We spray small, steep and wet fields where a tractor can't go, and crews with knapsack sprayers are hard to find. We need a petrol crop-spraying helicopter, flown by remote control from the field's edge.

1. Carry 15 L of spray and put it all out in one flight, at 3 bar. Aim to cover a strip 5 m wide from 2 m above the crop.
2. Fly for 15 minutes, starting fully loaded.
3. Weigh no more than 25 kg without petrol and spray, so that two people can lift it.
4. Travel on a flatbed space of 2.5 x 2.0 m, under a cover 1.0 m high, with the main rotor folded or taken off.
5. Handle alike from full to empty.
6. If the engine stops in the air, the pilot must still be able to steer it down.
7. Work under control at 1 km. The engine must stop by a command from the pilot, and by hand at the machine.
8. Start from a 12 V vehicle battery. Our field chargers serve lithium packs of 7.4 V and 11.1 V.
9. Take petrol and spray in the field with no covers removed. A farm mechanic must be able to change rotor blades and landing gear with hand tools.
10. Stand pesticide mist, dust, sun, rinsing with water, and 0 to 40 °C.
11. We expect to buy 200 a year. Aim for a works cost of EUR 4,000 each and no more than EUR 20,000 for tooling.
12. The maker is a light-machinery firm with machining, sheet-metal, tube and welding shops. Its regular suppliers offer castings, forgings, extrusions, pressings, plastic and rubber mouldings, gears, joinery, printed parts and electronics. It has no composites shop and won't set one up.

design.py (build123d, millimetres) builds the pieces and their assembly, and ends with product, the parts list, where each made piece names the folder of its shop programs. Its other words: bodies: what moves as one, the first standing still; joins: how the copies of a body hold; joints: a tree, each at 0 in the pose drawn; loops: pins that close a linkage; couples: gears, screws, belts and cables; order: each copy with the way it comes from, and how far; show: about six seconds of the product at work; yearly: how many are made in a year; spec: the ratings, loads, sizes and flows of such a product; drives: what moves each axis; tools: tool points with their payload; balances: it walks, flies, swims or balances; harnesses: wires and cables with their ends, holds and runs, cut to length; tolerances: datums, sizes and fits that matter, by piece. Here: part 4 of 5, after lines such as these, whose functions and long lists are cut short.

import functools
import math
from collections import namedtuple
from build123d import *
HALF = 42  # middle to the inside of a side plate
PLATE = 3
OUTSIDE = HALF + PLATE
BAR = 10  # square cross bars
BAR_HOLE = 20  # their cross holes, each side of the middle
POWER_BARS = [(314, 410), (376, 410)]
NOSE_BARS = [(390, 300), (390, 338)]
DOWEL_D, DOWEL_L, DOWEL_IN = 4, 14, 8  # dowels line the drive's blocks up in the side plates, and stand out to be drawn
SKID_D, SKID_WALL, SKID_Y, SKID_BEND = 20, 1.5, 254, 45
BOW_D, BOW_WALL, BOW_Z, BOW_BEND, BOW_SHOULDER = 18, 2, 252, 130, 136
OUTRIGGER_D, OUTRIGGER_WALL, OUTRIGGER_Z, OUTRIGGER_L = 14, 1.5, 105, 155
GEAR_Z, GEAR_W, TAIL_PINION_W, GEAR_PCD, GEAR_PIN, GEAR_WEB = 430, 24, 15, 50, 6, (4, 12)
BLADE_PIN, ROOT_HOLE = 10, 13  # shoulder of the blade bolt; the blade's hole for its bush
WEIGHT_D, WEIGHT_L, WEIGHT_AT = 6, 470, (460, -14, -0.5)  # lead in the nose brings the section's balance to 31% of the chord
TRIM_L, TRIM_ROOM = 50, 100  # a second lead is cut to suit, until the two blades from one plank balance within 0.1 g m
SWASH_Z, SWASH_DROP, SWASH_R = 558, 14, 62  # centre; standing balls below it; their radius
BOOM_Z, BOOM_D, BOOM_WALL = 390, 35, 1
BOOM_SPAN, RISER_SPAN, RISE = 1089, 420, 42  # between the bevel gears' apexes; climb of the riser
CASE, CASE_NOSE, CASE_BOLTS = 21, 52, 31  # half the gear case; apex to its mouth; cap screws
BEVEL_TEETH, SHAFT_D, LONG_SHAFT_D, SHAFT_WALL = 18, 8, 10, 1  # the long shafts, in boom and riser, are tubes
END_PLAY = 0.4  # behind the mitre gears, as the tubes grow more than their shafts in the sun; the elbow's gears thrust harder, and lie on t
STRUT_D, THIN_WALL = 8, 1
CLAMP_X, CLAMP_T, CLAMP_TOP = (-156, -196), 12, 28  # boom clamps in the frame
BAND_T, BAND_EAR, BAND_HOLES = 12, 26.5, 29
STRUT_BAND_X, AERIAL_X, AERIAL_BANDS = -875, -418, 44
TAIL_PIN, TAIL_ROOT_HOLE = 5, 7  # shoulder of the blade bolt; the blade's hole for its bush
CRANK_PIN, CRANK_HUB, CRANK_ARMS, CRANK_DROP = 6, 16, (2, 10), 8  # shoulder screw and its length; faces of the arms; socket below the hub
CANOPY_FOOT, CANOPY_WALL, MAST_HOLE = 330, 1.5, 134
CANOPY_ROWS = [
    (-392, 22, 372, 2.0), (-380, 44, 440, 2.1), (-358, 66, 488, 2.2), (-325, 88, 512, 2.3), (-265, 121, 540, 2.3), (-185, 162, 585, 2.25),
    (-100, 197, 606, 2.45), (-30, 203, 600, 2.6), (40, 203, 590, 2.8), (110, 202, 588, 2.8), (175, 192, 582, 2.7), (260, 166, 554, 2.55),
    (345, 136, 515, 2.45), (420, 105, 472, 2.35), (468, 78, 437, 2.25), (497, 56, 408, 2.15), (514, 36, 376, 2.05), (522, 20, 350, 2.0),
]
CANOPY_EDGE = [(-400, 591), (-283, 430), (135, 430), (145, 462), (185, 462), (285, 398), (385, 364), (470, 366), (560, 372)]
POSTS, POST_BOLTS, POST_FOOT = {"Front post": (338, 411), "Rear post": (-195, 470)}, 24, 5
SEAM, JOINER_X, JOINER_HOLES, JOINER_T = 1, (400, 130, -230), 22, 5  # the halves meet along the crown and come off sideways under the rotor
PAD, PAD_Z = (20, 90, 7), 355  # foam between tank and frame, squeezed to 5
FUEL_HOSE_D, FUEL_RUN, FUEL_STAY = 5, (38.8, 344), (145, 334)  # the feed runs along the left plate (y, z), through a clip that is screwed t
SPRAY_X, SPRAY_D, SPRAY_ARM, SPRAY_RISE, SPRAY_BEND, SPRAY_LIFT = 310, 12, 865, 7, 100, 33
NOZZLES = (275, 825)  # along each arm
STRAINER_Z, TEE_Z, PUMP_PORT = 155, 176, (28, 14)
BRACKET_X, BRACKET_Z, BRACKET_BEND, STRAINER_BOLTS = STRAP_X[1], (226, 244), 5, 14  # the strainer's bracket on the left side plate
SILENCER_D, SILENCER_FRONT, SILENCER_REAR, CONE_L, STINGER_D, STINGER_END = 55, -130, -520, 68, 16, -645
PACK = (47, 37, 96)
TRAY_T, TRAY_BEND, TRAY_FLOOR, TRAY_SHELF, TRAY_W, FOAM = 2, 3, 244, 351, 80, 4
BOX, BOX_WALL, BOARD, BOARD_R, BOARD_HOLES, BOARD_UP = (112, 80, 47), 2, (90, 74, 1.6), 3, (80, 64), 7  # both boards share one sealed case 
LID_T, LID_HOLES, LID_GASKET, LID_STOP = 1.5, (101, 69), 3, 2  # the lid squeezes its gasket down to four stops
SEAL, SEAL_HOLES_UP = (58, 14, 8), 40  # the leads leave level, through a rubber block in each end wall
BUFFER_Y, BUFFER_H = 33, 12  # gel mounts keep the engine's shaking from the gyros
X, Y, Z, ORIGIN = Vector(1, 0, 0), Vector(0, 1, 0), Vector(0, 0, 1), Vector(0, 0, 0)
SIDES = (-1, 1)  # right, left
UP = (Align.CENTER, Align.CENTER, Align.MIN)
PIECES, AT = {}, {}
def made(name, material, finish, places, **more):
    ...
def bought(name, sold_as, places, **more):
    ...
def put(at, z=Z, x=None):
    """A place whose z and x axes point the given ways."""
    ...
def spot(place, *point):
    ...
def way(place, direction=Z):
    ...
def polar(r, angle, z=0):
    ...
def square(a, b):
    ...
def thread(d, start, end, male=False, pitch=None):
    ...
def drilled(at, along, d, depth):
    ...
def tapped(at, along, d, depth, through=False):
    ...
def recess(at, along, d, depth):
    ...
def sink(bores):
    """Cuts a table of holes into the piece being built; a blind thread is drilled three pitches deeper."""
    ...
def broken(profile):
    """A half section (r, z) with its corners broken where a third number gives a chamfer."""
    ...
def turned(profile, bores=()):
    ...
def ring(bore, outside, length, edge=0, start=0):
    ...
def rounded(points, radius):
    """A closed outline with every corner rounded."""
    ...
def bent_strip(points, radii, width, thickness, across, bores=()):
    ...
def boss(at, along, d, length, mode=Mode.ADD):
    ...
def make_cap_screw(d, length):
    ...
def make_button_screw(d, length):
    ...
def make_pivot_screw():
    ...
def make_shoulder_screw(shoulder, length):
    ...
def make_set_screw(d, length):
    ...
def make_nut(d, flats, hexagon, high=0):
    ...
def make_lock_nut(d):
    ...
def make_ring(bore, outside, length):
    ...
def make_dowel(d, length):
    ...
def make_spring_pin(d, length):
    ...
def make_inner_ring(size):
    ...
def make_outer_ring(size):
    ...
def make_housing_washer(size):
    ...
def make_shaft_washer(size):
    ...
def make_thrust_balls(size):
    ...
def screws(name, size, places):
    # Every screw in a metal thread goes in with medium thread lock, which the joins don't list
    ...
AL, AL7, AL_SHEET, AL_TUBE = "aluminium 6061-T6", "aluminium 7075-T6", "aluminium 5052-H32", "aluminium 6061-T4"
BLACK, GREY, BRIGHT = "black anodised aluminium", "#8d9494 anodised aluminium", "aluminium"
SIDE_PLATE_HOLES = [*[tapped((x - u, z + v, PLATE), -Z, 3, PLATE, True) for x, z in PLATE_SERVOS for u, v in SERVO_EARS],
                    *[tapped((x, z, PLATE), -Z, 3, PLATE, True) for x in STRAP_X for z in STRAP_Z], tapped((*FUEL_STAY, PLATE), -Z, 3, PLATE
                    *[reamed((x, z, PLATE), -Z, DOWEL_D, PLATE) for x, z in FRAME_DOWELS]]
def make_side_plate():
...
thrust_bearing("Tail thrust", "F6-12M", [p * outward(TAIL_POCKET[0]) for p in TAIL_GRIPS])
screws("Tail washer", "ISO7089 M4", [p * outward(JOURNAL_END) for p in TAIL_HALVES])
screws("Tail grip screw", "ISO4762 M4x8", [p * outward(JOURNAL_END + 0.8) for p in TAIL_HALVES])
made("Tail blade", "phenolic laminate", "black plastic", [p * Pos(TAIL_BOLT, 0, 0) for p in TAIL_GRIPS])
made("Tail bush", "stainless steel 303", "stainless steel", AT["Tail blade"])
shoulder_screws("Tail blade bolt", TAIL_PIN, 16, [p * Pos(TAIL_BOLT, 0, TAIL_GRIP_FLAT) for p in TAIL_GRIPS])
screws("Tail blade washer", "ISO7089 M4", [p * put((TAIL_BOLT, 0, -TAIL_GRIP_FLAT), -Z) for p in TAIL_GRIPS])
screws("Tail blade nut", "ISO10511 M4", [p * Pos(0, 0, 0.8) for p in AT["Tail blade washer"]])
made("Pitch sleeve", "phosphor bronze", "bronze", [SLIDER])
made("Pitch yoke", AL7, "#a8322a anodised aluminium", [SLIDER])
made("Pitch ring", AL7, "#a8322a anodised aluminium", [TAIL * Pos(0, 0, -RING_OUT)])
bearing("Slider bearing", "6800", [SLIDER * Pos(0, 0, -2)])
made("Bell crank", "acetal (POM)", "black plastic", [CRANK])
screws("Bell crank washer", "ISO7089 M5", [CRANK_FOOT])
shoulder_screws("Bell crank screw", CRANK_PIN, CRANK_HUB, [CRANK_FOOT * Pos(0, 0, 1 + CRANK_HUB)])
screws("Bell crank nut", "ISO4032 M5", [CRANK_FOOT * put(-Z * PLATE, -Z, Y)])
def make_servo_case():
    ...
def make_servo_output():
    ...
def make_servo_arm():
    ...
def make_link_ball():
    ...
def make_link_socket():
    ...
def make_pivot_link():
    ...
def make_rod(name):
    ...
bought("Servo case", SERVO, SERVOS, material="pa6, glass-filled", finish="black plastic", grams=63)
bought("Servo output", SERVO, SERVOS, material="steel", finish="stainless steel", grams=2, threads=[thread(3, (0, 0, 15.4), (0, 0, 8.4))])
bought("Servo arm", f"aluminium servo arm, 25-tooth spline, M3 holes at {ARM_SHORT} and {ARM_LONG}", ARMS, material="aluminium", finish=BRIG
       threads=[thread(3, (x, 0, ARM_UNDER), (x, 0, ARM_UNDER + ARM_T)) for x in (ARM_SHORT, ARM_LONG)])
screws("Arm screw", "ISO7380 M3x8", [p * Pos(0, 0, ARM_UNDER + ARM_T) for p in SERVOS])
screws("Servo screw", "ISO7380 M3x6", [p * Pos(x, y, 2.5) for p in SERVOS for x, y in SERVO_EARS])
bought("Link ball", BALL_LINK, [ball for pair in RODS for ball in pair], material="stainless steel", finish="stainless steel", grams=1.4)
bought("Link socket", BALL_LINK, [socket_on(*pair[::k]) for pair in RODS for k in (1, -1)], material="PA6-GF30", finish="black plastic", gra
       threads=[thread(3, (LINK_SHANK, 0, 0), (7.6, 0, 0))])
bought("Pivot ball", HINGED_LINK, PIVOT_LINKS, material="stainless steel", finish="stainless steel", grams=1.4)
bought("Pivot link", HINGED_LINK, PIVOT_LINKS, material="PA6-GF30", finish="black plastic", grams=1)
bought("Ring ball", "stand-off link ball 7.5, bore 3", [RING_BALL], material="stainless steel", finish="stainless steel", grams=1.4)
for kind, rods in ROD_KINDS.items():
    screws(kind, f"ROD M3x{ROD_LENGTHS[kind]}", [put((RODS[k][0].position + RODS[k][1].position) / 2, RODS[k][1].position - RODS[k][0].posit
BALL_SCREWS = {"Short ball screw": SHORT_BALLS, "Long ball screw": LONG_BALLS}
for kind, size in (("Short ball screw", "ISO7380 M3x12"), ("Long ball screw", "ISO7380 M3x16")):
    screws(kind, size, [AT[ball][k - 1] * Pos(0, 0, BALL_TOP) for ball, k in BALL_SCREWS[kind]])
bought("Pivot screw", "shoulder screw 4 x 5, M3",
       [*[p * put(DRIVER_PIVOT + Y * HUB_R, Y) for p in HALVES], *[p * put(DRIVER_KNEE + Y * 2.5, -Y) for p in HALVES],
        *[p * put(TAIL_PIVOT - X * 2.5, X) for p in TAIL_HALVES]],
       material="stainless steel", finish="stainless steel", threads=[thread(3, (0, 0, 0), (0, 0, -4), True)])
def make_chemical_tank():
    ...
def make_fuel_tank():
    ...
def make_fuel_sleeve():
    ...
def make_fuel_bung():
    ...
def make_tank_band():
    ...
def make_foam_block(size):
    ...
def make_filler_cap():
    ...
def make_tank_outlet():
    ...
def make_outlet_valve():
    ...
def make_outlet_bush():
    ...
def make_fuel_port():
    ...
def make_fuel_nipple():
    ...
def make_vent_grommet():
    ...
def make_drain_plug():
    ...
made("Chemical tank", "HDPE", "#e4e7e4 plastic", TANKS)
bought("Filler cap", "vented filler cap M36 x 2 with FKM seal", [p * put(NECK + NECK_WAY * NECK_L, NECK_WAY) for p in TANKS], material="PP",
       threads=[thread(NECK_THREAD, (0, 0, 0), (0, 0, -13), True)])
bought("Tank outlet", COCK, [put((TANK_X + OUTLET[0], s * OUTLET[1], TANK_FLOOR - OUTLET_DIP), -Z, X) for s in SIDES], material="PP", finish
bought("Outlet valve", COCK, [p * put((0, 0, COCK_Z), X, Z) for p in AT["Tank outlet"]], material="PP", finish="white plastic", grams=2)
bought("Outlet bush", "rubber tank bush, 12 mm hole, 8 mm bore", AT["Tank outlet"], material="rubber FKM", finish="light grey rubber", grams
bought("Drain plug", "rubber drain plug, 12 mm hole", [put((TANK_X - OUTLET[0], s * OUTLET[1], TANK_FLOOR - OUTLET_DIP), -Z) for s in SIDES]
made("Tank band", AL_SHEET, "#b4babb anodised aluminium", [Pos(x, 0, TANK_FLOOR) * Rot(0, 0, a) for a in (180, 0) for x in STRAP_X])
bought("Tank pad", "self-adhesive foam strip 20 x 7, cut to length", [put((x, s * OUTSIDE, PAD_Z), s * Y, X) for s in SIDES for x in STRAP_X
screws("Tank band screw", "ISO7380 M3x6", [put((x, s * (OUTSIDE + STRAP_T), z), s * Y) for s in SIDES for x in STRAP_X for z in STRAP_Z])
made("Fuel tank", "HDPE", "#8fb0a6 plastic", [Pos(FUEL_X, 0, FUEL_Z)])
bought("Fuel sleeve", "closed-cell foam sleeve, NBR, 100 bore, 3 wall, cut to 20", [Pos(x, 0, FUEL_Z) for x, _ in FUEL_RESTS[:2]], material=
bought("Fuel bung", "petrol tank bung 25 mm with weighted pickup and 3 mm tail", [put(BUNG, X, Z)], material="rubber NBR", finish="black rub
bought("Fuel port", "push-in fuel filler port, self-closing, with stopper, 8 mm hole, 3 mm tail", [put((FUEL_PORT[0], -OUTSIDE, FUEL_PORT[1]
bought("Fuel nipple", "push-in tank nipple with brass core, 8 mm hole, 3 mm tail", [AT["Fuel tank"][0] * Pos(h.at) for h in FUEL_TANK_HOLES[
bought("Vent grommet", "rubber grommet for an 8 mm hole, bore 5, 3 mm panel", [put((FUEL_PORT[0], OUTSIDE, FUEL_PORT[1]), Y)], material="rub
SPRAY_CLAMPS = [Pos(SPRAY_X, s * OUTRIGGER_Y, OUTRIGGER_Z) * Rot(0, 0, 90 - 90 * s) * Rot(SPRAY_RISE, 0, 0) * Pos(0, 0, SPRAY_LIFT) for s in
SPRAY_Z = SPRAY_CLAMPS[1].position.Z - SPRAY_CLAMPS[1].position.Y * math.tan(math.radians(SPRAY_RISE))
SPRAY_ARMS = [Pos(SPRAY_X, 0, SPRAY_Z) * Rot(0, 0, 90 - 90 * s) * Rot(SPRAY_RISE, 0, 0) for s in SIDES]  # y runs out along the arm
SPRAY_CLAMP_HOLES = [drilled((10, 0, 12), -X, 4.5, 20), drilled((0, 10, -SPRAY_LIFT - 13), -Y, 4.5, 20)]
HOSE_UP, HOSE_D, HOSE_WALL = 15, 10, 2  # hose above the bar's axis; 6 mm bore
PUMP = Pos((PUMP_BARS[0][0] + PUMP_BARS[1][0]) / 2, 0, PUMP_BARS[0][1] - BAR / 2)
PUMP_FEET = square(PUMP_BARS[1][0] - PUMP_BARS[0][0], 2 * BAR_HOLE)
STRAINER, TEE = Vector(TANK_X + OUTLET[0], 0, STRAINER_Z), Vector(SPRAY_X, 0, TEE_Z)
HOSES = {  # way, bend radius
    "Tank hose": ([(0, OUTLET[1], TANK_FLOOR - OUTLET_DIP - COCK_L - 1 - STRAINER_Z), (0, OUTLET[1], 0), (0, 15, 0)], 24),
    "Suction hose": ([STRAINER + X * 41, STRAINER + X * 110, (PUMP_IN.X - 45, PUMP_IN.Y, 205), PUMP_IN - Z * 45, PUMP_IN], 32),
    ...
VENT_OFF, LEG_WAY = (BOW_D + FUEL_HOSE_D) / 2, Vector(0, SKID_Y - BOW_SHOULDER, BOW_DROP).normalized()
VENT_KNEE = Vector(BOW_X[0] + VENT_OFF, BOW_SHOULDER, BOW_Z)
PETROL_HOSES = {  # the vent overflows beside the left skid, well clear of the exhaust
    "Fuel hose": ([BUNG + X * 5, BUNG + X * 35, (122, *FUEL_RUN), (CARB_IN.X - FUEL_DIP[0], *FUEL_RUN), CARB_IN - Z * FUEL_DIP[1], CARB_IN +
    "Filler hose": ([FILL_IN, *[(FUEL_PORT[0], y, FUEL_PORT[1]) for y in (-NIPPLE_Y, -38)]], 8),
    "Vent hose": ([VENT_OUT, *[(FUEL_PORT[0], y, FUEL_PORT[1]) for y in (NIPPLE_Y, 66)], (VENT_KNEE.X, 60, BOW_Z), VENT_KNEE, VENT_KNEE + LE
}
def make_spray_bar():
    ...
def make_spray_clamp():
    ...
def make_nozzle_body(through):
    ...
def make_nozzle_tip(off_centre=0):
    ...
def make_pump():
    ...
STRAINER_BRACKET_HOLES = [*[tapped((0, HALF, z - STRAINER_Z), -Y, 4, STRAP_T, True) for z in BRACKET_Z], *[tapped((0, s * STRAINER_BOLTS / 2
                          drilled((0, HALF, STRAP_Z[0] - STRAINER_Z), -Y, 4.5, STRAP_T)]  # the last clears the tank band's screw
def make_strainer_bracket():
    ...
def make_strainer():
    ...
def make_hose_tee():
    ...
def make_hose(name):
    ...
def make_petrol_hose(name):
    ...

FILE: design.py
def clip_places(hoses, inset):
    return [p * put(path[0], Vector(path[1]) - Vector(path[0])) * Pos(0, 0, inset) for kind, (points, _) in hoses.items() for p in AT[kind] for path in (points, points[::-1])]


def make_fuel_stay():
    eye = (FUEL_RUN[1] - FUEL_STAY[1], HALF - FUEL_RUN[0])
    with BuildPart() as clip:
        with BuildSketch(Plane.XZ):
            with Locations((eye[0], 0)):
                Rectangle(eye[0] + 4, 1.6, align=(Align.MAX, Align.MIN))
            with Locations(eye):
                Circle(eye[1])
                Circle(FUEL_HOSE_D / 2 - 0.1, mode=Mode.SUBTRACT)
        extrude(amount=4, both=True)
        sink([drilled(ORIGIN, Z, 3.4, 2)])
    return clip.part


def make_vent_tie():
    lean = math.degrees(math.acos((BOW_D - FUEL_HOSE_D) / 2 / VENT_OFF))
    with BuildPart() as piece:
        for grow, mode in ((1, Mode.ADD), (0, Mode.SUBTRACT)):
            large, small = BOW_D / 2 + grow, FUEL_HOSE_D / 2 + grow
            with BuildSketch():
                with BuildLine():
                    ThreePointArc(*[polar(large, a) for a in (lean, 180, -lean)])
                    ThreePointArc(*[X * VENT_OFF + polar(small, a) for a in (-lean, 0, lean)])
                    for a in (lean, -lean):
                        Line(polar(large, a), X * VENT_OFF + polar(small, a))
                make_face()
            extrude(amount=2, both=True, mode=mode)
    return piece.part


def make_hose_tie():
    with BuildPart() as piece:
        for grow, mode in ((1, Mode.ADD), (0, Mode.SUBTRACT)):
            with BuildSketch(Plane.XZ):
                SlotCenterPoint((0, (HOSE_UP - 1) / 2), (0, 0), SPRAY_D + 2 * grow)
            extrude(amount=2, both=True, mode=mode)
    return piece.part


made("Spray bar", AL, BLACK, [Pos(SPRAY_X, 0, SPRAY_Z)])
bought("Bar plug", "rubber tube plug for 12 x 1 tube", [p * put(Y * SPRAY_ARM, Y) for p in SPRAY_ARMS], material="rubber EPDM", finish="black rubber", grams=1)
made("Spray clamp", "PA12", "black plastic", SPRAY_CLAMPS)
screws("Spray clamp screw", "ISO4762 M4x25", [p * put(h.at, -h.along) for p in SPRAY_CLAMPS for h in SPRAY_CLAMP_HOLES])
screws("Spray clamp nut", "ISO10511 M4", [p * put(h.at + h.along * h.depth, h.along) for p in SPRAY_CLAMPS for h in SPRAY_CLAMP_HOLES])
for kind, tails, y in (("Inner nozzle", "two tails", NOZZLES[0]), ("Outer nozzle", "one tail", NOZZLES[1])):
    bought(kind, f"clip-on nozzle body for 12 mm bar, anti-drip valve, {tails} 6 mm", [p * Pos(0, y, 0) for p in SPRAY_ARMS], material="acetal", finish="black plastic", grams=26,
           threads=[thread(12, (0, 0, -36), (0, 0, -44), True, 1.25)])
# The inner tips throw outboard only, from their own axis on, and so miss the skids
for kind, sold_as, body in (("Nozzle tip", "flat-fan spray tip 110-0075", "Outer nozzle"), ("Off-centre tip", "off-centre flat-fan spray tip 70-0075", "Inner nozzle")):
    bought(kind, f"{sold_as} in its cap, 0.3 L/min at 3 bar", [p * put((0, 0, -44), -Z, X) for p in AT[body]],
           material="acetal", finish="#e2c23a plastic", grams=4, threads=[thread(12, (0, 0, -8), (0, 0, 0), pitch=1.25)])
bought("Pump", "diaphragm pump 12 V 38 W, 1.8 L/min at 3 bar, FKM valves, built-in bypass, suppressed", [PUMP], material="PP", finish="black plastic", grams=290)
screws("Pump screw", "ISO7380 M4x10", [PUMP * put((x, y, -3), -Z) for x, y in PUMP_FEET])
bought("Strainer", "line strainer 80 mesh with joining tee and mounting lug, 6 mm tails", [Pos(STRAINER)], material="PP", finish="white plastic", grams=28)
made("Strainer bracket", AL_SHEET, GREY, [Pos(BRACKET_X, 0, STRAINER_Z)])
screws("Bracket screw", "ISO7380 M4x8", [AT["Strainer bracket"][0] * put(h.at - h.along * PLATE, -h.along) for h in STRAINER_BRACKET_HOLES[:4]])
bought("Hose tee", "hose tee, 6 mm tails", [Pos(TEE)], material="acetal", finish="black plastic", grams=3)
for kind, places in {"Tank hose": [Pos(STRAINER) * Rot(0, 0, a) for a in (180, 0)], "Suction hose": [Pos()], "Pressure hose": [Pos()],
                     "Feed hose": [Pos(SPRAY_X, 0, SPRAY_Z) * Rot(0, 0, a) for a in (180, 0)], "Bar hose": SPRAY_ARMS}.items():
    bought(kind, "braided silicone hose 10 x 6, cut to length", places, material="silicone", finish="#efedd2 plastic", tube=HOSE_D)
for kind in PETROL_HOSES:
    sold_as = "moulded petrol hose elbow 5 x 3, 90 degrees" if kind == "Filler hose" else "petrol hose 5 x 3"
    bought(kind, f"{sold_as}, cut to length", [Pos()], material="rubber FKM", finish="#d9d58a plastic", tube=FUEL_HOSE_D)
bought("Hose clip", "stepless ear hose clamp 10.5, 5 x 0.5", clip_places(HOSES, 3), material="stainless steel", finish="stainless steel")
bought("Fuel clip", "ear hose clamp 5.6, 4 x 0.5", clip_places(PETROL_HOSES, 1.5)[:-1], material="stainless steel", finish="stainless steel")
bought("Fuel stay", "hose P-clip 5 mm, M3", [put((FUEL_STAY[0], HALF, FUEL_STAY[1]), -Y, Z)], material="PA66", finish="black plastic", flexible=True)
screws("Stay screw", "ISO7380 M3x6", [p * Pos(0, 0, 1.6) for p in AT["Fuel stay"]])
bought("Vent tie", "cable tie 4 x 100", [put(VENT_KNEE - X * VENT_OFF + LEG_WAY * down, LEG_WAY, X) for down in (90, 185)], material="PA66", finish="black plastic", grams=0.4, flexible=True)
bought("Hose tie", "cable tie 4 x 100", [p * Pos(0, NOZZLES[0] + (NOZZLES[1] - NOZZLES[0]) * k / 3, 0) for p in SPRAY_ARMS for k in (1, 2)], material="PA66", finish="black plastic", grams=0.4, flexible=True)

# ---------------------------------------------------------------- canopy

GROMMET_IN, GROMMET_OUT, GROMMET_HOLE, FILLER_HOLE = 3, 2, 9, 49


def canopy_arch(x, half, crown, fullness):
    points = []
    for k in range(13):
        c, s = math.cos(math.pi * k / 12), math.sin(math.pi * k / 12)
        r = (abs(c) ** fullness + abs(s) ** fullness) ** (-1 / fullness)
        points.append(Vector(x, half * r * c * (1 - 0.05 * r * s), CANOPY_FOOT + (crown - CANOPY_FOOT) * r * s))
    return Wire([Edge.make_spline(points, parameters=list(range(13))), Edge.make_line(points[-1], points[0])])


@functools.cache
def canopy_plug():
    """The room inside the canopy, over which it is formed."""
    return Solid.make_loft([canopy_arch(*row) for row in CANOPY_ROWS])


@functools.cache
def canopy_inside():
    return canopy_plug().faces().sort_by(SortBy.AREA)[-1]


@functools.cache
def post_seat(name):
    """Where a left-hand post meets the inside of the canopy, and the way out through it."""
    x, z = POSTS[name]
    point, normal = max(canopy_inside().find_intersection_points(Axis((x, 0, z), Y)), key=lambda hit: hit[0].Y)
    return point, normal * math.copysign(1, normal.Y)


def crown_seat(x):
    """A place on the seam, level with the inside of the canopy at a joiner's two screws."""
    point, normal = max(canopy_inside().find_intersection_points(Axis((x, JOINER_HOLES / 2, 0), Z)), key=lambda hit: hit[0].Z)
    return put(side(point, 0), side(normal, 0) * math.copysign(1, normal.Z), Y)


JOINERS = [crown_seat(x) for x in JOINER_X]
CANOPY_JOINER_HOLES = [tapped((s * JOINER_HOLES / 2, 0, JOINER_T), -Z, 4, JOINER_T, True) for s in SIDES]
POST_GROMMETS = [put(side(post_seat(name)[0], s), side(post_seat(name)[1], s)) for name in POSTS for s in SIDES]
SEAM_GROMMETS = [p * Pos(h.at.X, 0, 0) for p in JOINERS for h in CANOPY_JOINER_HOLES]
GROMMETS = POST_GROMMETS + SEAM_GROMMETS
CANOPY_HOLES = [drilled(spot(p, 0, 0, CANOPY_WALL + 0.5), -way(p), GROMMET_HOLE, 4) for p in GROMMETS]
FILLER_HOLES = [recess(spot(p, 0, 0, 25), -way(p), FILLER_HOLE, 35) for p in AT["Filler cap"]]


def canopy_trim():
    """What is routed off the formed sheet, seen from the side."""
    return rounded([*CANOPY_EDGE, (CANOPY_EDGE[-1][0], 280), (CANOPY_EDGE[0][0], 280)], 12)


def canopy_half(s):
    with BuildPart() as canopy:
        add(Solid.thicken(canopy_inside(), CANOPY_WALL))
        extrude(Plane.XZ * canopy_trim(), amount=300, both=True, mode=Mode.SUBTRACT)
        boss((0, 0, SWASH_Z), Z, MAST_HOLE, 100, Mode.SUBTRACT)
        split(bisect_by=Plane((0, s * SEAM / 2, 0), z_dir=s * Y))
        sink([h for h in CANOPY_HOLES + FILLER_HOLES if h.at.Y * s > 0])
    return canopy.part


def make_right_canopy():
    return canopy_half(-1)


def make_left_canopy():
    return canopy_half(1)


def make_canopy_joiner():
    with BuildPart() as joiner:
        with BuildSketch():
            SlotCenterToCenter(JOINER_HOLES, 11)
        extrude(amount=JOINER_T)
        sink(CANOPY_JOINER_HOLES)
    return joiner.part


def canopy_post(name):
    point, normal = post_seat(name)
    out = Vector(math.hypot(normal.X, normal.Z), 0, normal.Y)
    face = Z * (point.Y - OUTSIDE) - out * GROMMET_IN
    with BuildPart() as post:
        for plane, d in ((Plane.XY.offset(1), 16), (Plane(face - out * 12, x_dir=Y.cross(out), z_dir=out), 12)):
            with BuildSketch(plane):
                Circle(d / 2)
        loft()
        boss(face, -out, 15, 13)
        with BuildSketch():
            SlotOverall(POST_BOLTS + 12, 18, rotation=90)
        extrude(amount=POST_FOOT)
        sink([recess(face, -out, 5, 11), *[drilled((0, s * POST_BOLTS / 2, POST_FOOT), -Z, 3.4, POST_FOOT) for s in SIDES]])  # the first for an M4 heat-set insert
    return post.part


def make_front_post():
    return canopy_post("Front post")


def make_rear_post():
    return canopy_post("Rear post")


def make_canopy_grommet():
    r, top = GROMMET_HOLE / 2, CANOPY_WALL + GROMMET_OUT
    return turned([(2, -GROMMET_IN), (5.05, -GROMMET_IN, 0.8), (5.05, 0), (r, 0), (r, CANOPY_WALL), (7, CANOPY_WALL), (7, top, 1), (2, top)])


def make_insert(d, length):
    return turned(ring(d, d + 1, length, start=-length))


for kind in ("Right canopy", "Left canopy"):
    made(kind, "ASA", "white plastic", [Pos()])
made("Canopy joiner", AL, GREY, [p * Pos(0, 0, -GROMMET_IN - JOINER_T) for p in JOINERS])
for kind, (x, z) in POSTS.items():
    made(kind, "PA12", "black plastic", [put((x, s * OUTSIDE, z), s * Y, side(post_seat(kind)[1], 0)) for s in SIDES])
bought("Post insert", "INSERT M4x8", [p * Pos(0, 0, -GROMMET_IN) for p in POST_GROMMETS], finish="brass")
screws("Post screw", "ISO7380 M3x8", [p * Pos(0, s * POST_BOLTS / 2, POST_FOOT) for kind in POSTS for p in AT[kind] for s in SIDES])
SIDE_PLATE_HOLES += [tapped((p.position.X, p.position.Z, PLATE), -Z, 3, PLATE, True) for p in AT["Post screw"] if p.position.Y > 0]
bought("Canopy grommet", "rubber canopy grommet for a 9 mm hole, bore 4, 1.5 mm panel", GROMMETS, material="silicone", finish="white rubber", grams=1)

screws("Canopy screw", "ISO7380 M4x16", [p * Pos(0, 0, CANOPY_WALL + GROMMET_OUT) for p in POST_GROMMETS])
screws("Joiner screw", "ISO7380 M4x12", [p * Pos(0, 0, CANOPY_WALL + GROMMET_OUT) for p in SEAM_GROMMETS])


# ---------------------------------------------------------------- electrics

TRAY_X = NOSE_BARS[0][0] + BAR / 2
TRAY = Pos(TRAY_X, 0, TRAY_FLOOR)
SHELF = TRAY_SHELF - TRAY_FLOOR
TRAY_PATH = [(56, 0, 16), (56, 0, 0), (1, 0, 0), (1, 0, SHELF), (84, 0, SHELF), (84, 0, SHELF + 21)]  # the front lip holds the stop socket
IGNITION_AT, STOP_AT = 32, Vector(85, 0, SHELF + 12)
NOSE_TRAY_HOLES = [*[drilled((TRAY_T, s * BAR_HOLE, z - TRAY_FLOOR), -X, 4.5, TRAY_T) for _, z in NOSE_BARS for s in SIDES],
                   drilled(STOP_AT, -X, 6.4, TRAY_T)]
PACK_AT, PACK_STRAPS = TRAY_T + FOAM + PACK[0] / 2, (32, 73)  # a strap below the packs' middle and one above
DIVIDER, SHELF_PAD = (PACK[0] - 2, 8, PACK[2] - 4), (40, TRAY_W, 7)  # foam between the packs and over them, each squeezed by 2
CONTROL = Pos(sum(CLAMP_X) / 2, 0, BOOM_Z + CLAMP_TOP + BUFFER_H)
POWER = Pos((POWER_BARS[0][0] + POWER_BARS[1][0]) / 2, 0, POWER_BARS[0][1] + BAR / 2)
CONTROL_FEET, POWER_FEET = square(CLAMP_X[0] - CLAMP_X[1], 2 * BUFFER_Y), square(POWER_BARS[1][0] - POWER_BARS[0][0], 2 * BAR_HOLE)
CASE_INSERTS = [(x, y, z) for pattern, z in ((BOARD_HOLES, BOARD_UP), (LID_HOLES, BOX[2] + LID_STOP)) for x, y in square(*pattern)]  # M3, heat-set
CASES, PLUG_ROW = {"Control": CONTROL, "Power": POWER}, 35
SEALS = {f"{board} {name} seal": (board, end) for board in CASES for name, end in (("front", 1), ("rear", -1))}
SOCKETS = {  # front or rear row, place along it, thickness of the lead
    "Control": {"J1": (1, -14, 4.9), "J2": (1, -0.5, 3.5), "J3": (1, -24, 3.5), "J4": (1, 14, 3.5), "J5": (1, 24, 3.5), "J6": (-1, -22, 3.5), "J7": (-1, -9, 3.5), "J8": (-1, 5, 3.5), "J9": (-1, 19, 3.5)},
    "Power": {"J1": (1, -22, 4.9), "J2": (1, 22, 4), "J3": (1, 12.5, 3.3), "J4": (1, 0, 3.5), "J5": (1, -12, 2.9), "J6": (-1, 3, 4.9), "J7": (-1, -11, 3.5), "J8": (-1, -24, 3.5)},
}


def make_nose_tray():
    return bent_strip(TRAY_PATH, TRAY_BEND, TRAY_W, TRAY_T, Y, NOSE_TRAY_HOLES)


def make_battery_pad():
    back, floor = TRAY_T + FOAM, TRAY_T / 2 + FOAM
    front, top = back + PACK[0] - 1, floor + PACK[2]
    with BuildPart() as pad:
        with BuildSketch(Plane.XZ):
            Polygon(*broken([(TRAY_T, TRAY_T / 2, 2), (front, TRAY_T / 2), (front, floor), (back, floor), (back, top), (TRAY_T, top)]), align=None)
        extrude(amount=TRAY_W / 2, both=True)
        sink([recess(h.at, X, 8, 2.3) for h in NOSE_TRAY_HOLES[:4]])  # dents over the screw heads
    return pad.part


def make_pack():
    with BuildPart() as pack:
        Box(*PACK, align=UP)
        fillet(pack.edges(), 3)
    return pack.part


def make_pack_strap():
    front, half = PACK_AT + PACK[0] / 2, TRAY_W / 2
    with BuildPart() as strap:
        with BuildSketch():
            add(rounded([(-1.2, -half - 1.2), (front + 1.2, -half - 1.2), (front + 1.2, half + 1.2), (-1.2, half + 1.2)], 1.4))
            add(rounded([(0, -half), (front, -half), (front, half), (0, half)], 0), mode=Mode.SUBTRACT)
        extrude(amount=10, both=True)
    return strap.part


def make_board_case():
    ends = [(s * (BOX[0] - SEAL[2]) / 2, 0, BOX[2]) for s in SIDES]
    with BuildPart() as case:
        for wall, mode in ((0, Mode.ADD), (BOX_WALL, Mode.SUBTRACT)):
            with BuildSketch(Plane.XY.offset(wall)):
                RectangleRounded(BOX[0] - 2 * wall, BOX[1] - 2 * wall, 5 - wall)
            extrude(amount=BOX[2], mode=mode)
        for wall, mode in ((BOX_WALL, Mode.ADD), (0, Mode.SUBTRACT)):  # cradles of the lead seals
            with Locations(*ends):
                Box(SEAL[2], SEAL[0] + 2 * wall, SEAL[1] + wall, align=(Align.CENTER, Align.CENTER, Align.MAX), mode=mode)
        for pattern, high, d in ((BOARD_HOLES, BOARD_UP, 8), (LID_HOLES, BOX[2], 10), (LID_HOLES, BOX[2] + LID_STOP, 7.5)):
            for x, y in square(*pattern):
                boss((x, y, 0), Z, d, high)
        sink([*[recess(at, -Z, 4, 6) for at in CASE_INSERTS], *[drilled((x, y, BOX_WALL), -Z, 4.5, BOX_WALL) for x, y in CONTROL_FEET + POWER_FEET]])  # the unused four breathe through membranes
    return case.part


def lid_sheet(thickness, hole):
    with BuildPart() as sheet:
        with BuildSketch():
            RectangleRounded(*BOX[:2], 5)
            with GridLocations(*LID_HOLES, 2, 2):
                Circle(hole / 2, mode=Mode.SUBTRACT)
        extrude(amount=thickness)
    return sheet.part


def make_case_lid():
    return lid_sheet(LID_T, 3.6)


def make_lid_gasket():
    return lid_sheet(LID_GASKET, 7.5)


def seal_holes(name):
    board, end = SEALS[name]
    return [drilled((y, SEAL_HOLES_UP - BOX[2], SEAL[2]), -Z, d, SEAL[2]) for row, y, d in SOCKETS[board].values() if row == end]


def make_lead_seal(name):
    # Each hole is slit to the lower edge with a knife, so that the block goes over its leads
    with BuildPart() as seal:
        with BuildSketch():
            Rectangle(SEAL[0] + 1, SEAL[1], align=(Align.CENTER, Align.MAX))
        extrude(amount=SEAL[2])
        sink(seal_holes(name))
    return seal.part


def bare_board():
    with BuildPart() as board:
        with BuildSketch():
            RectangleRounded(*BOARD[:2], BOARD_R)
            with Locations(*square(*BOARD_HOLES)):
                Circle(1.6, mode=Mode.SUBTRACT)
        extrude(amount=BOARD[2])
    return board.part


def make_control_board():
    return bare_board()


def make_power_board():
    return bare_board()


def make_module(length, width, high):
    with BuildPart() as module:
        Box(length, width, high, align=UP)
        fillet(module.edges().filter_by(Axis.Z), 3)
        fillet(module.edges().group_by(Axis.Z)[-1], 1.5)
    return module.part


def make_satellite_receiver():
    with BuildPart() as receiver:
        with BuildSketch(Plane.XY.offset(3)):
            RectangleRounded(98, 58, 14)
        extrude(amount=28)
        fillet(receiver.edges().group_by(Axis.Z)[-1], 3)
        boss((8, 0, 30), Z, 48, 14)  # dome over the patch aerial
        fillet(receiver.edges().group_by(Axis.Z)[-1], 9)
        for h in AERIAL_PLATE_HOLES:
            boss((h.at.X, 0, 0), Z, 10, 4)
            sink([drilled((h.at.X, 0, 0), Z, 3.4, 4), recess((h.at.X, 0, 4), Z, 7, 30)])
    return receiver.part


def make_compass():
    with BuildPart() as compass:
        with BuildSketch():
            RectangleRounded(30, 37, 4)
            with GridLocations(0, BAND_HOLES, 1, 2):
                Circle(1.7, mode=Mode.SUBTRACT)
        extrude(amount=PLATE)
        add(make_module(30, 21, 20))
    return compass.part


def make_stop_socket():
    with BuildPart() as socket:
        with Locations((0, 0, -TRAY_T - 5)):
            Box(8, 13, 10)
        boss((0, 0, -TRAY_T), Z, 6, 9)
        boss((0, 0, 7), -Z, 2.5, 14, Mode.SUBTRACT)
    return socket.part


def make_stop_plug():
    # Its ring hangs below the canopy's edge, for a finger or the hooked rod
    with BuildPart() as plug:
        add(turned([(0, -6), (1.25, -6, 0.4), (1.25, 7), (4, 7), (4, 21, 1), (0, 21)]))
        with Locations(Pos(11, 0, 19) * Rot(90, 0, 0)):
            Torus(11, 1.5)
    return plug.part


def make_rubber_mount():
    return turned([(0, -6), (2, -6, 0.4), (2, 0), (6, 0), (6, BUFFER_H), (2, BUFFER_H), (2, BUFFER_H - 5.5), (0, BUFFER_H - 5.5)])


made("Nose tray", AL_SHEET, BLACK, [TRAY])
screws("Tray screw", "ISO7380 M4x10", [TRAY * put(h.at, X) for h in NOSE_TRAY_HOLES[:4]])
for kind, s, cells in (("Flight battery", -1, "2S 7.4 V 7.5 Ah"), ("Pump battery", 1, "3S 11.1 V 5 Ah")):
    bought(kind, f"lithium polymer battery {cells} with protection board, thermistor and lead", [TRAY * Pos(PACK_AT, s * (TRAY_W - PACK[1]) / 2, TRAY_T / 2 + FOAM)],
           material="lithium polymer", finish="#9c2f26 plastic", grams=330)
bought("Battery pad", "self-adhesive foam strip 80 x 4, cut to length", [TRAY], material="foam EPDM", finish="black rubber", grams=7)
bought("Pack divider", "self-adhesive foam strip 45 x 8, cut to length", [TRAY * Pos(PACK_AT - 1, 0, TRAY_T / 2 + FOAM)], material="foam EPDM", finish="black rubber", grams=5)
bought("Shelf pad", "self-adhesive foam strip 40 x 7, cut to length", [TRAY * put((PACK_AT, 0, SHELF - 1), -Z, X)], material="foam EPDM", finish="black rubber", grams=3)
bought("Battery strap", "hook-and-loop battery strap 20 x 300", [TRAY * Pos(0, 0, z) for z in PACK_STRAPS], material="fabric", finish="black fabric", grams=6, flexible=True)
bought("Ignition unit", "twin-cylinder CDI ignition unit 7.4 V 5 W with speed output, on foam tape", [TRAY * Pos(IGNITION_AT, 0, SHELF + 1)], material="ABS", finish="#23407c plastic", grams=150)
bought("Stop socket", "sealed stop socket with leads, for a 2.5 mm pull-out plug, M6 bush, 3 A 30 V", [TRAY * put(STOP_AT, X, -Z)], material="brass", finish="chrome", grams=5,
       threads=[thread(6, (0, 0, -TRAY_T), (0, 0, 7), True, 0.75)])
bought("Stop nut", "panel nut M6 x 0.75, 8 across flats", AT["Stop socket"], material="brass", finish="chrome", threads=[thread(6, (0, 0, 0), (0, 0, 2), pitch=0.75)])
bought("Stop plug", "pull-out stop plug 2.5 mm, contacts bridged, with pull ring", AT["Stop socket"], material="PA66", finish="#c4261d plastic", grams=4)
bought("Rubber mount", "rubber buffer mount 12 x 12 M4, damping silicone gel, 8 N/mm, stud 6 mm and tapped hole", [CONTROL * Pos(x, y, -BUFFER_H) for x, y in CONTROL_FEET],
       material="silicone", finish="black rubber", grams=4, threads=[thread(4, (0, 0, 0), (0, 0, -6), True), thread(4, (0, 0, BUFFER_H), (0, 0, BUFFER_H - 5.5))])
made("Board case", "PA12", "black plastic", [CONTROL, POWER])
made("Case lid", AL_SHEET, BLACK, [p * Pos(0, 0, BOX[2] + LID_STOP) for p in (CONTROL, POWER)])
made("Lid gasket", "foam", "black rubber", [p * Pos(0, 0, -LID_GASKET) for p in AT["Case lid"]])  # closed-cell EPDM
for kind, (board, end) in SEALS.items():
    made(kind, "rubber EPDM", "black rubber", [CASES[board] * put((end * (BOX[0] - SEAL[2]) / 2 - SEAL[2] / 2, 0, BOX[2]), X, Y)])
bought("Case vent", "self-adhesive polyester breather membrane 9, IP67", [p * Pos(x, y, BOX_WALL) for p, spare in ((CONTROL, POWER_FEET), (POWER, CONTROL_FEET)) for x, y in spare],
       material="PET", finish="white plastic")
screws("Mount screw", "ISO7380 M4x6", [CONTROL * Pos(x, y, BOX_WALL) for x, y in CONTROL_FEET])
screws("Case screw", "ISO7380 M4x10", [POWER * Pos(x, y, BOX_WALL) for x, y in POWER_FEET])
bought("Case insert", "INSERT M3x4", [p * Pos(at) for p in (CONTROL, POWER) for at in CASE_INSERTS], finish="brass")
screws("Board screw", "ISO7380 M3x6", [p * Pos(x, y, BOARD_UP + BOARD[2]) for p in (CONTROL, POWER) for x, y in square(*BOARD_HOLES)])
screws("Lid screw", "ISO7380 M3x6", [p * Pos(x, y, LID_T) for p in AT["Case lid"] for x, y in square(*LID_HOLES)])
made("Control board", "FR4", "green", [CONTROL * Pos(0, 0, BOARD_UP)])
made("Power board", "FR4", "green", [POWER * Pos(0, 0, BOARD_UP)])
bought("Radio receiver", "2.4 GHz radio receiver 5 V 0.3 W, serial output, 1.5 km, on foam tape", [CONTROL * put((-BOX[0] / 2, 0, 16), -X, Z)], material="ABS", finish="dark grey plastic", grams=14)
bought("Satellite receiver", "GNSS receiver with patch aerial, 5 V 0.5 W, UART", [AERIAL * Pos(0, 0, PLATE)], material="ASA", finish="white plastic", grams=90)
screws("Aerial screw", "ISO7380 M3x8", [AERIAL * Pos(h.at + Z * 4) for h in AERIAL_PLATE_HOLES])
bought("Compass", "compass sensor module 5 V 0.1 W, UART", [Pos(STRUT_BAND_X, 0, BOOM_Z + CASE)], material="ASA", finish="dark grey plastic", grams=14)


# ---------------------------------------------------------------- assembly


def copies(piece, name):
    return [place * piece for place in AT[name]]


if __name__ == "__main__":
    assembly = Compound(children=[
        *copies(make_side_plate(), "Side plate"),  # Side plate
        *copies(make_cross_bar(), "Cross bar"),  # Cross bar
        *copies(make_gear_deck(), "Gear deck"),  # Gear deck
        *copies(make_mast_block(), "Mast block"),  # Mast block
        *copies(make_bridge(), "Bridge"),  # Bridge
        *copies(make_engine_mount(), "Engine mount"),  # Engine mount
        *copies(make_servo_bulkhead(), "Servo bulkhead"),  # Servo bulkhead
        *copies(make_boom_clamp(), "Boom clamp"),  # Boom clamp
        *copies(make_button_screw(4, 10), "Frame screw, thread lock"),  # Frame screw, thread lock
        *copies(make_dowel(DOWEL_D, DOWEL_L), "Frame dowel"),  # Frame dowel
        *copies(make_cap_screw(4, 40), "Boom clamp screw"),  # Boom clamp screw
        *copies(make_skid(), "Skid"),  # Skid
        *copies(make_bow(), "Bow"),  # Bow
        *copies(make_outrigger(), "Outrigger"),  # Outrigger
        *copies(make_tube_plug(SKID_D, SKID_WALL), "Skid plug"),  # Skid plug
        *copies(make_tube_plug(OUTRIGGER_D, OUTRIGGER_WALL), "Outrigger plug"),  # Outrigger plug
        *copies(make_saddle(), "Saddle"),  # Saddle
        *copies(make_saddle_cap(), "Saddle cap"),  # Saddle cap
        *copies(make_cap_screw(4, 16), "Saddle screw"),  # Saddle screw
        *copies(make_engine(), "Engine"),  # Engine
        *copies(make_crankshaft(), "Crankshaft"),  # Crankshaft
        *copies(make_throttle_lever(), "Throttle lever"),  # Throttle lever
        *copies(make_air_filter(), "Air filter"),  # Air filter
        *copies(make_cap_screw(6, 20), "Engine screw"),  # Engine screw
        *copies(make_fan(), "Fan"),  # Fan
        *copies(make_nut(10, 16, 8.4), "Crank nut"),  # Crank nut
        *copies(make_cylinder_baffle(), "Cylinder baffle"),  # Cylinder baffle

        *copies(make_button_screw(4, 8), "Baffle screw"),  # Baffle screw
        *copies(make_shroud_floor(), "Shroud floor"),  # Shroud floor
        *copies(make_button_screw(4, 10), "Floor screw"),  # Floor screw
        *copies(make_fan_shroud(), "Fan shroud"),  # Fan shroud
        *copies(make_button_screw(3, 10), "Shroud screw"),  # Shroud screw
        *copies(make_lock_nut(3), "Shroud nut"),  # Shroud nut
        *copies(make_clutch_shoe(), "Clutch shoe"),  # Clutch shoe
        *copies(make_cap_screw(4, 18), "Shoe screw"),  # Shoe screw
        *copies(make_clutch_bell(), "Clutch bell"),  # Clutch bell
        *copies(make_clutch_liner(), "Clutch liner"),  # Clutch liner
        *copies(make_inner_ring("688"), "Pilot bearing inner"),  # Pilot bearing inner
        *copies(make_outer_ring("688"), "Pilot bearing outer"),  # Pilot bearing outer
        *copies(make_pilot_spacer(), "Pilot spacer"),  # Pilot spacer
        *copies(make_inner_ring("6001"), "Bell bearing inner"),  # Bell bearing inner
        *copies(make_outer_ring("6001"), "Bell bearing outer"),  # Bell bearing outer
        *copies(make_small_pulley(), "Small pulley"),  # Small pulley
        *copies(make_spring_pin(4, 26), "Pulley pin"),  # Pulley pin
        *copies(make_large_pulley(), "Large pulley"),  # Large pulley
        *copies(make_belt(), "Belt"),  # Belt
        *copies(make_idler_axle(), "Idler axle"),  # Idler axle
        *copies(make_idler_roller(), "Idler roller"),  # Idler roller
        *copies(make_cap_screw(6, 55), "Idler bolt"),  # Idler bolt
        *copies(make_ring(6.4, 12, 1.6), "Idler washer"),  # Idler washer
        *copies(make_lock_nut(6), "Idler nut"),  # Idler nut
        *copies(make_ring(15, 35, 11), "Freewheel"),  # Freewheel
        *copies(make_countershaft(), "Countershaft"),  # Countershaft
        *copies(make_freewheel_spacer(), "Freewheel spacer"),  # Freewheel spacer
        *copies(make_inner_ring("6002"), "Countershaft bearing inner"),  # Countershaft bearing inner
        *copies(make_outer_ring("6002"), "Countershaft bearing outer"),  # Countershaft bearing outer
        *copies(make_main_gear(), "Main gear"),  # Main gear
        *copies(make_gear_hub(), "Gear hub"),  # Gear hub
        *copies(make_shoulder_screw(GEAR_PIN, WEB_T), "Gear screw"),  # Gear screw
        *copies(make_tail_pinion(), "Tail pinion"),  # Tail pinion
        *copies(make_mast(), "Mast"),  # Mast
        *copies(make_cap_screw(6, 40), "Mast bolt"),  # Mast bolt
        *copies(make_lock_nut(6), "Mast nut"),  # Mast nut
        *copies(make_inner_ring("6004"), "Mast bearing inner"),  # Mast bearing inner
        *copies(make_outer_ring("6004"), "Mast bearing outer"),  # Mast bearing outer
        *copies(make_housing_washer("51104"), "Mast thrust housing washer"),  # Mast thrust housing washer
        *copies(make_thrust_balls("51104"), "Mast thrust balls"),  # Mast thrust balls
        *copies(make_shaft_washer("51104"), "Mast thrust shaft washer"),  # Mast thrust shaft washer
        *copies(make_mast_collar(), "Mast collar"),  # Mast collar
        *copies(make_cap_screw(4, 16), "Collar screw"),  # Collar screw
        *copies(make_exhaust_flange(), "Exhaust flange"),  # Exhaust flange
        *copies(make_exhaust_gasket(), "Exhaust gasket"),  # Exhaust gasket
        *copies(make_header(), "Header"),  # Header
        *copies(make_exhaust_pipe(), "Exhaust pipe"),  # Exhaust pipe
        *copies(make_pipe_cap(), "Pipe cap"),  # Pipe cap
        *copies(make_silencer_cap(), "Silencer cap"),  # Silencer cap
        *copies(make_silencer_shell(), "Silencer shell"),  # Silencer shell
        *copies(make_silencer_baffle(), "Silencer baffle"),  # Silencer baffle
        *copies(make_silencer_cone(), "Silencer cone"),  # Silencer cone
        *copies(make_stinger(), "Stinger"),  # Stinger
        *copies(make_silencer_hanger(), "Silencer hanger"),  # Silencer hanger
        *copies(make_ring(SILENCER_D - 1, SILENCER_D + 6, 16), "Silencer sleeve"),  # Silencer sleeve
        *copies(make_cap_screw(5, 16), "Flange screw"),  # Flange screw
        *copies(make_button_screw(4, 10), "Hanger screw"),  # Hanger screw
        *copies(make_heat_shield(), "Heat shield"),  # Heat shield
        *copies(make_button_screw(4, 10), "Shield screw"),  # Shield screw
        *copies(make_rotor_hub(), "Rotor hub"),  # Rotor hub
        *copies(make_spindle(), "Spindle"),  # Spindle
        *copies(make_damper(), "Damper"),  # Damper
        *copies(make_damper_collar(), "Damper collar"),  # Damper collar
        *copies(make_main_grip(), "Main grip"),  # Main grip
        *copies(make_grip_spacer(), "Grip spacer"),  # Grip spacer
        *copies(make_inner_ring("6901"), "Grip bearing inner"),  # Grip bearing inner
        *copies(make_outer_ring("6901"), "Grip bearing outer"),  # Grip bearing outer
        *copies(make_housing_washer("51101"), "Grip thrust housing washer"),  # Grip thrust housing washer
        *copies(make_thrust_balls("51101"), "Grip thrust balls"),  # Grip thrust balls
        *copies(make_shaft_washer("51101"), "Grip thrust shaft washer"),  # Grip thrust shaft washer
        *copies(make_ring(8.4, 23, 4), "Spindle washer"),  # Spindle washer
        *copies(make_cap_screw(8, 16), "Spindle screw"),  # Spindle screw
        *copies(make_pitch_horn(), "Pitch horn"),  # Pitch horn
        *copies(make_cap_screw(3, 12), "Horn screw"),  # Horn screw
        *copies(make_main_blade(), "Main blade"),  # Main blade
        *copies(make_ring(0, WEIGHT_D, WEIGHT_L), "Blade weight"),  # Blade weight
        *copies(make_ring(0, WEIGHT_D, TRIM_L), "Trim weight"),  # Trim weight
        *copies(make_blade_filler(), "Blade filler"),  # Blade filler
        *copies(make_root_doubler(), "Root doubler"),  # Root doubler
        *copies(make_root_bush(), "Root bush"),  # Root bush
        *copies(make_shoulder_screw(BLADE_PIN, 30), "Blade bolt"),  # Blade bolt
        *copies(make_ring(8.4, 16, 1.6), "Blade washer"),  # Blade washer
        *copies(make_lock_nut(8), "Blade nut"),  # Blade nut
        *copies(make_swash_ball(), "Swash ball"),  # Swash ball
        *copies(make_swash_race(), "Swash race"),  # Swash race
        *copies(make_turning_ring(), "Turning ring"),  # Turning ring
        *copies(make_standing_ring(), "Standing ring"),  # Standing ring
        *copies(make_inner_ring("6808"), "Swash bearing inner"),  # Swash bearing inner
        *copies(make_outer_ring("6808"), "Swash bearing outer"),  # Swash bearing outer
        *copies(make_snap_ring(), "Snap ring"),  # Snap ring
        *copies(make_ring(3.2, 9, 0.8), "Keeper washer"),  # Keeper washer
        *copies(make_button_screw(3, 6), "Keeper screw"),  # Keeper screw
        *copies(make_guide_pin(), "Guide pin"),  # Guide pin
        *copies(make_guide_roller(), "Guide roller"),  # Guide roller
        *copies(make_swash_guide(), "Swash guide"),  # Swash guide
        *copies(make_button_screw(4, 20), "Guide screw"),  # Guide screw
        *copies(make_driver_arm(), "Driver arm"),  # Driver arm
        *copies(make_gear_case(), "Gear case"),  # Gear case
        *copies(make_case_cap(), "Case cap"),  # Case cap
        *copies(make_cap_screw(3, 20), "Deck screw"),  # Deck screw
        *copies(make_cap_screw(3, 10), "Cap screw"),  # Cap screw
        *copies(make_inner_ring("688"), "Case bearing inner"),  # Case bearing inner
        *copies(make_outer_ring("688"), "Case bearing outer"),  # Case bearing outer
        *copies(make_gear_spacer(), "Gear spacer"),  # Gear spacer
        *copies(make_takeoff_shaft(), "Takeoff shaft"),  # Takeoff shaft
        *copies(make_tail_shaft(), "Tail shaft"),  # Tail shaft
        *copies(make_elbow(), "Elbow"),  # Elbow
        *copies(make_boom(), "Boom"),  # Boom
        *copies(make_riser(), "Riser"),  # Riser
        *copies(make_bearing_sleeve(), "Bearing sleeve"),  # Bearing sleeve
        *copies(make_bearing_carrier(), "Bearing carrier"),  # Bearing carrier
        *copies(make_inner_ring("6800"), "Shaft bearing inner"),  # Shaft bearing inner
        *copies(make_outer_ring("6800"), "Shaft bearing outer"),  # Shaft bearing outer
        *copies(make_button_screw(4, 10), "Tube screw"),  # Tube screw
        *copies(make_button_screw(4, 12), "Plate screw"),  # Plate screw
        *copies(make_boom_shaft(), "Boom shaft"),  # Boom shaft
        *copies(make_riser_shaft(), "Riser shaft"),  # Riser shaft
        *copies(make_bevel_gear(90), "Mitre gear"),  # Mitre gear
        *copies(make_bevel_gear(90, bore=LONG_SHAFT_D), "Wide mitre gear"),  # Wide mitre gear
        *copies(make_bevel_gear(180 - RISE, END_PLAY, LONG_SHAFT_D), "Elbow gear"),  # Elbow gear
        *copies(make_spring_pin(2.5, 14), "Gear pin"),  # Gear pin
        *copies(make_boom_band(), "Boom band"),  # Boom band
        *copies(make_button_screw(4, 20), "Band screw"),  # Band screw
        *copies(make_cap_screw(4, 40), "Strut bolt"),  # Strut bolt
        *copies(make_lock_nut(4), "Band nut"),  # Band nut
        *copies(make_strut(), "Strut"),  # Strut
        *copies(make_strut_end(), "Strut end"),  # Strut end
        *copies(make_cap_screw(4, 18), "Strut screw"),  # Strut screw
        *copies(make_aerial_plate(), "Aerial plate"),  # Aerial plate
        *copies(make_tail_servo_plate(), "Tail servo plate"),  # Tail servo plate
        *copies(make_button_screw(3, 8), "Pad screw"),  # Pad screw
        *copies(make_tail_hub(), "Tail hub"),  # Tail hub
        *copies(make_set_screw(4, 5), "Hub set screw"),  # Hub set screw
        *copies(make_tail_grip(), "Tail grip"),  # Tail grip
        *copies(make_inner_ring("686"), "Tail grip bearing inner"),  # Tail grip bearing inner
        *copies(make_outer_ring("686"), "Tail grip bearing outer"),  # Tail grip bearing outer
        *copies(make_housing_washer("F6-12M"), "Tail thrust housing washer"),  # Tail thrust housing washer
        *copies(make_thrust_balls("F6-12M"), "Tail thrust balls"),  # Tail thrust balls
        *copies(make_shaft_washer("F6-12M"), "Tail thrust shaft washer"),  # Tail thrust shaft washer
        *copies(make_ring(4.3, 9, 0.8), "Tail washer"),  # Tail washer
        *copies(make_cap_screw(4, 8), "Tail grip screw"),  # Tail grip screw
        *copies(make_tail_blade(), "Tail blade"),  # Tail blade
        *copies(make_tail_bush(), "Tail bush"),  # Tail bush
        *copies(make_shoulder_screw(TAIL_PIN, 16), "Tail blade bolt"),  # Tail blade bolt
        *copies(make_ring(4.3, 9, 0.8), "Tail blade washer"),  # Tail blade washer
        *copies(make_lock_nut(4), "Tail blade nut"),  # Tail blade nut
        *copies(make_pitch_sleeve(), "Pitch sleeve"),  # Pitch sleeve
        *copies(make_pitch_yoke(), "Pitch yoke"),  # Pitch yoke
        *copies(make_pitch_ring(), "Pitch ring"),  # Pitch ring
        *copies(make_inner_ring("6800"), "Slider bearing inner"),  # Slider bearing inner
        *copies(make_outer_ring("6800"), "Slider bearing outer"),  # Slider bearing outer
        *copies(make_bell_crank(), "Bell crank"),  # Bell crank
        *copies(make_ring(5.3, 10, 1), "Bell crank washer"),  # Bell crank washer
        *copies(make_shoulder_screw(CRANK_PIN, CRANK_HUB), "Bell crank screw"),  # Bell crank screw
        *copies(make_nut(5, 8, 4.7), "Bell crank nut"),  # Bell crank nut
        *copies(make_servo_case(), "Servo case"),  # Servo case
        *copies(make_servo_output(), "Servo output"),  # Servo output
        *copies(make_servo_arm(), "Servo arm"),  # Servo arm
        *copies(make_button_screw(3, 8), "Arm screw"),  # Arm screw
        *copies(make_button_screw(3, 6), "Servo screw"),  # Servo screw
        *copies(make_link_ball(), "Link ball"),  # Link ball
        *copies(make_link_socket(), "Link socket"),  # Link socket
        *copies(make_link_ball(), "Pivot ball"),  # Pivot ball
        *copies(make_pivot_link(), "Pivot link"),  # Pivot link
        *copies(make_link_ball(), "Ring ball"),  # Ring ball
        *copies(make_rod("Swash rod"), "Swash rod"),  # Swash rod
        *copies(make_rod("Tail rod"), "Tail rod"),  # Tail rod
        *copies(make_rod("Throttle rod"), "Throttle rod"),  # Throttle rod
        *copies(make_rod("Pitch rod"), "Pitch rod"),  # Pitch rod
        *copies(make_button_screw(3, 12), "Short ball screw"),  # Short ball screw
        *copies(make_button_screw(3, 16), "Long ball screw"),  # Long ball screw
        *copies(make_pivot_screw(), "Pivot screw"),  # Pivot screw
        *copies(make_chemical_tank(), "Chemical tank"),  # Chemical tank
        *copies(make_filler_cap(), "Filler cap"),  # Filler cap
        *copies(make_tank_outlet(), "Tank outlet"),  # Tank outlet
        *copies(make_outlet_valve(), "Outlet valve"),  # Outlet valve
        *copies(make_outlet_bush(), "Outlet bush"),  # Outlet bush
        *copies(make_drain_plug(), "Drain plug"),  # Drain plug
        *copies(make_tank_band(), "Tank band"),  # Tank band
        *copies(make_foam_block(PAD), "Tank pad"),  # Tank pad
        *copies(make_button_screw(3, 6), "Tank band screw"),  # Tank band screw
        *copies(make_fuel_tank(), "Fuel tank"),  # Fuel tank
        *copies(make_fuel_sleeve(), "Fuel sleeve"),  # Fuel sleeve
        *copies(make_fuel_bung(), "Fuel bung"),  # Fuel bung
        *copies(make_fuel_port(), "Fuel port"),  # Fuel port
        *copies(make_fuel_nipple(), "Fuel nipple"),  # Fuel nipple
        *copies(make_vent_grommet(), "Vent grommet"),  # Vent grommet
        *copies(make_spray_bar(), "Spray bar"),  # Spray bar
        *copies(make_tube_plug(SPRAY_D, THIN_WALL), "Bar plug"),  # Bar plug
        *copies(make_spray_clamp(), "Spray clamp"),  # Spray clamp
        *copies(make_cap_screw(4, 25), "Spray clamp screw"),  # Spray clamp screw
        *copies(make_lock_nut(4), "Spray clamp nut"),  # Spray clamp nut
        *copies(make_nozzle_body(True), "Inner nozzle"),  # Inner nozzle
        *copies(make_nozzle_body(False), "Outer nozzle"),  # Outer nozzle
        *copies(make_nozzle_tip(), "Nozzle tip"),  # Nozzle tip
        *copies(make_nozzle_tip(5), "Off-centre tip"),  # Off-centre tip
        *copies(make_pump(), "Pump"),  # Pump
        *copies(make_button_screw(4, 10), "Pump screw"),  # Pump screw
        *copies(make_strainer(), "Strainer"),  # Strainer
        *copies(make_strainer_bracket(), "Strainer bracket"),  # Strainer bracket
        *copies(make_button_screw(4, 8), "Bracket screw"),  # Bracket screw
        *copies(make_hose_tee(), "Hose tee"),  # Hose tee
        *copies(make_hose("Tank hose"), "Tank hose"),  # Tank hose
        *copies(make_hose("Suction hose"), "Suction hose"),  # Suction hose
        *copies(make_hose("Pressure hose"), "Pressure hose"),  # Pressure hose
        *copies(make_hose("Feed hose"), "Feed hose"),  # Feed hose
        *copies(make_hose("Bar hose"), "Bar hose"),  # Bar hose
        *copies(make_petrol_hose("Fuel hose"), "Fuel hose"),  # Fuel hose
        *copies(make_petrol_hose("Filler hose"), "Filler hose"),  # Filler hose
        *copies(make_petrol_hose("Vent hose"), "Vent hose"),  # Vent hose
        *copies(make_ring(HOSE_D - 0.3, HOSE_D + 0.7, 5), "Hose clip"),  # Hose clip
        *copies(make_ring(FUEL_HOSE_D - 0.2, FUEL_HOSE_D + 0.8, 4), "Fuel clip"),  # Fuel clip
        *copies(make_fuel_stay(), "Fuel stay"),  # Fuel stay
        *copies(make_button_screw(3, 6), "Stay screw"),  # Stay screw
        *copies(make_vent_tie(), "Vent tie"),  # Vent tie
        *copies(make_hose_tie(), "Hose tie"),  # Hose tie
        *copies(make_right_canopy(), "Right canopy"),  # Right canopy
        *copies(make_left_canopy(), "Left canopy"),  # Left canopy
        *copies(make_canopy_joiner(), "Canopy joiner"),  # Canopy joiner
        *copies(make_front_post(), "Front post"),  # Front post
        *copies(make_rear_post(), "Rear post"),  # Rear post
        *copies(make_insert(4, 8), "Post insert"),  # Post insert
        *copies(make_button_screw(3, 8), "Post screw"),  # Post screw
        *copies(make_canopy_grommet(), "Canopy grommet"),  # Canopy grommet
        *copies(make_button_screw(4, 16), "Canopy screw"),  # Canopy screw
        *copies(make_button_screw(4, 12), "Joiner screw"),  # Joiner screw
        *copies(make_nose_tray(), "Nose tray"),  # Nose tray
        *copies(make_button_screw(4, 10), "Tray screw"),  # Tray screw
        *copies(make_pack(), "Flight battery"),  # Flight battery
        *copies(make_pack(), "Pump battery"),  # Pump battery
        *copies(make_battery_pad(), "Battery pad"),  # Battery pad
        *copies(make_foam_block(DIVIDER), "Pack divider"),  # Pack divider
        *copies(make_foam_block(SHELF_PAD), "Shelf pad"),  # Shelf pad
        *copies(make_pack_strap(), "Battery strap"),  # Battery strap
        *copies(make_module(48, 70, 22), "Ignition unit"),  # Ignition unit
        *copies(make_stop_socket(), "Stop socket"),  # Stop socket
        *copies(make_nut(6, 8, 2), "Stop nut"),  # Stop nut
        *copies(make_stop_plug(), "Stop plug"),  # Stop plug
        *copies(make_rubber_mount(), "Rubber mount"),  # Rubber mount
        *copies(make_board_case(), "Board case"),  # Board case
        *copies(make_case_lid(), "Case lid"),  # Case lid
        *copies(make_lid_gasket(), "Lid gasket"),  # Lid gasket
        *copies(make_lead_seal("Control front seal"), "Control front seal"),  # Control front seal
        *copies(make_lead_seal("Control rear seal"), "Control rear seal"),  # Control rear seal
        *copies(make_lead_seal("Power front seal"), "Power front seal"),  # Power front seal
        *copies(make_lead_seal("Power rear seal"), "Power rear seal"),  # Power rear seal
        *copies(make_ring(0, 9, 0.3), "Case vent"),  # Case vent
        *copies(make_button_screw(4, 6), "Mount screw"),  # Mount screw
        *copies(make_button_screw(4, 10), "Case screw"),  # Case screw
        *copies(make_insert(3, 4), "Case insert"),  # Case insert
        *copies(make_button_screw(3, 6), "Board screw"),  # Board screw
        *copies(make_button_screw(3, 6), "Lid screw"),  # Lid screw
        *copies(make_control_board(), "Control board"),  # Control board
        *copies(make_power_board(), "Power board"),  # Power board
        *copies(make_module(26, 40, 12), "Radio receiver"),  # Radio receiver
        *copies(make_satellite_receiver(), "Satellite receiver"),  # Satellite receiver
        *copies(make_button_screw(3, 8), "Aerial screw"),  # Aerial screw
        *copies(make_compass(), "Compass"),  # Compass
    ])

# ---------------------------------------------------------------- how it moves


def of(name, *numbers):
    return [f"{name}-{k}" for k in numbers or range(1, len(AT[name]) + 1)]


def every(*names):
    return [copy for name in names for copy in of(name)]


def each(k, *names):
    return [f"{name}-{k}" for name in names]


def ball_screw(k, kind="Link ball"):
    return [f"{screw}-{balls.index((kind, k)) + 1}" for screw, balls in BALL_SCREWS.items() if (kind, k) in balls]


def ball(k, kind="Link ball"):
    return of(kind, k) + ball_screw(k, kind)


def xyz(vector):
    return [round(value, 5) for value in Vector(vector)]
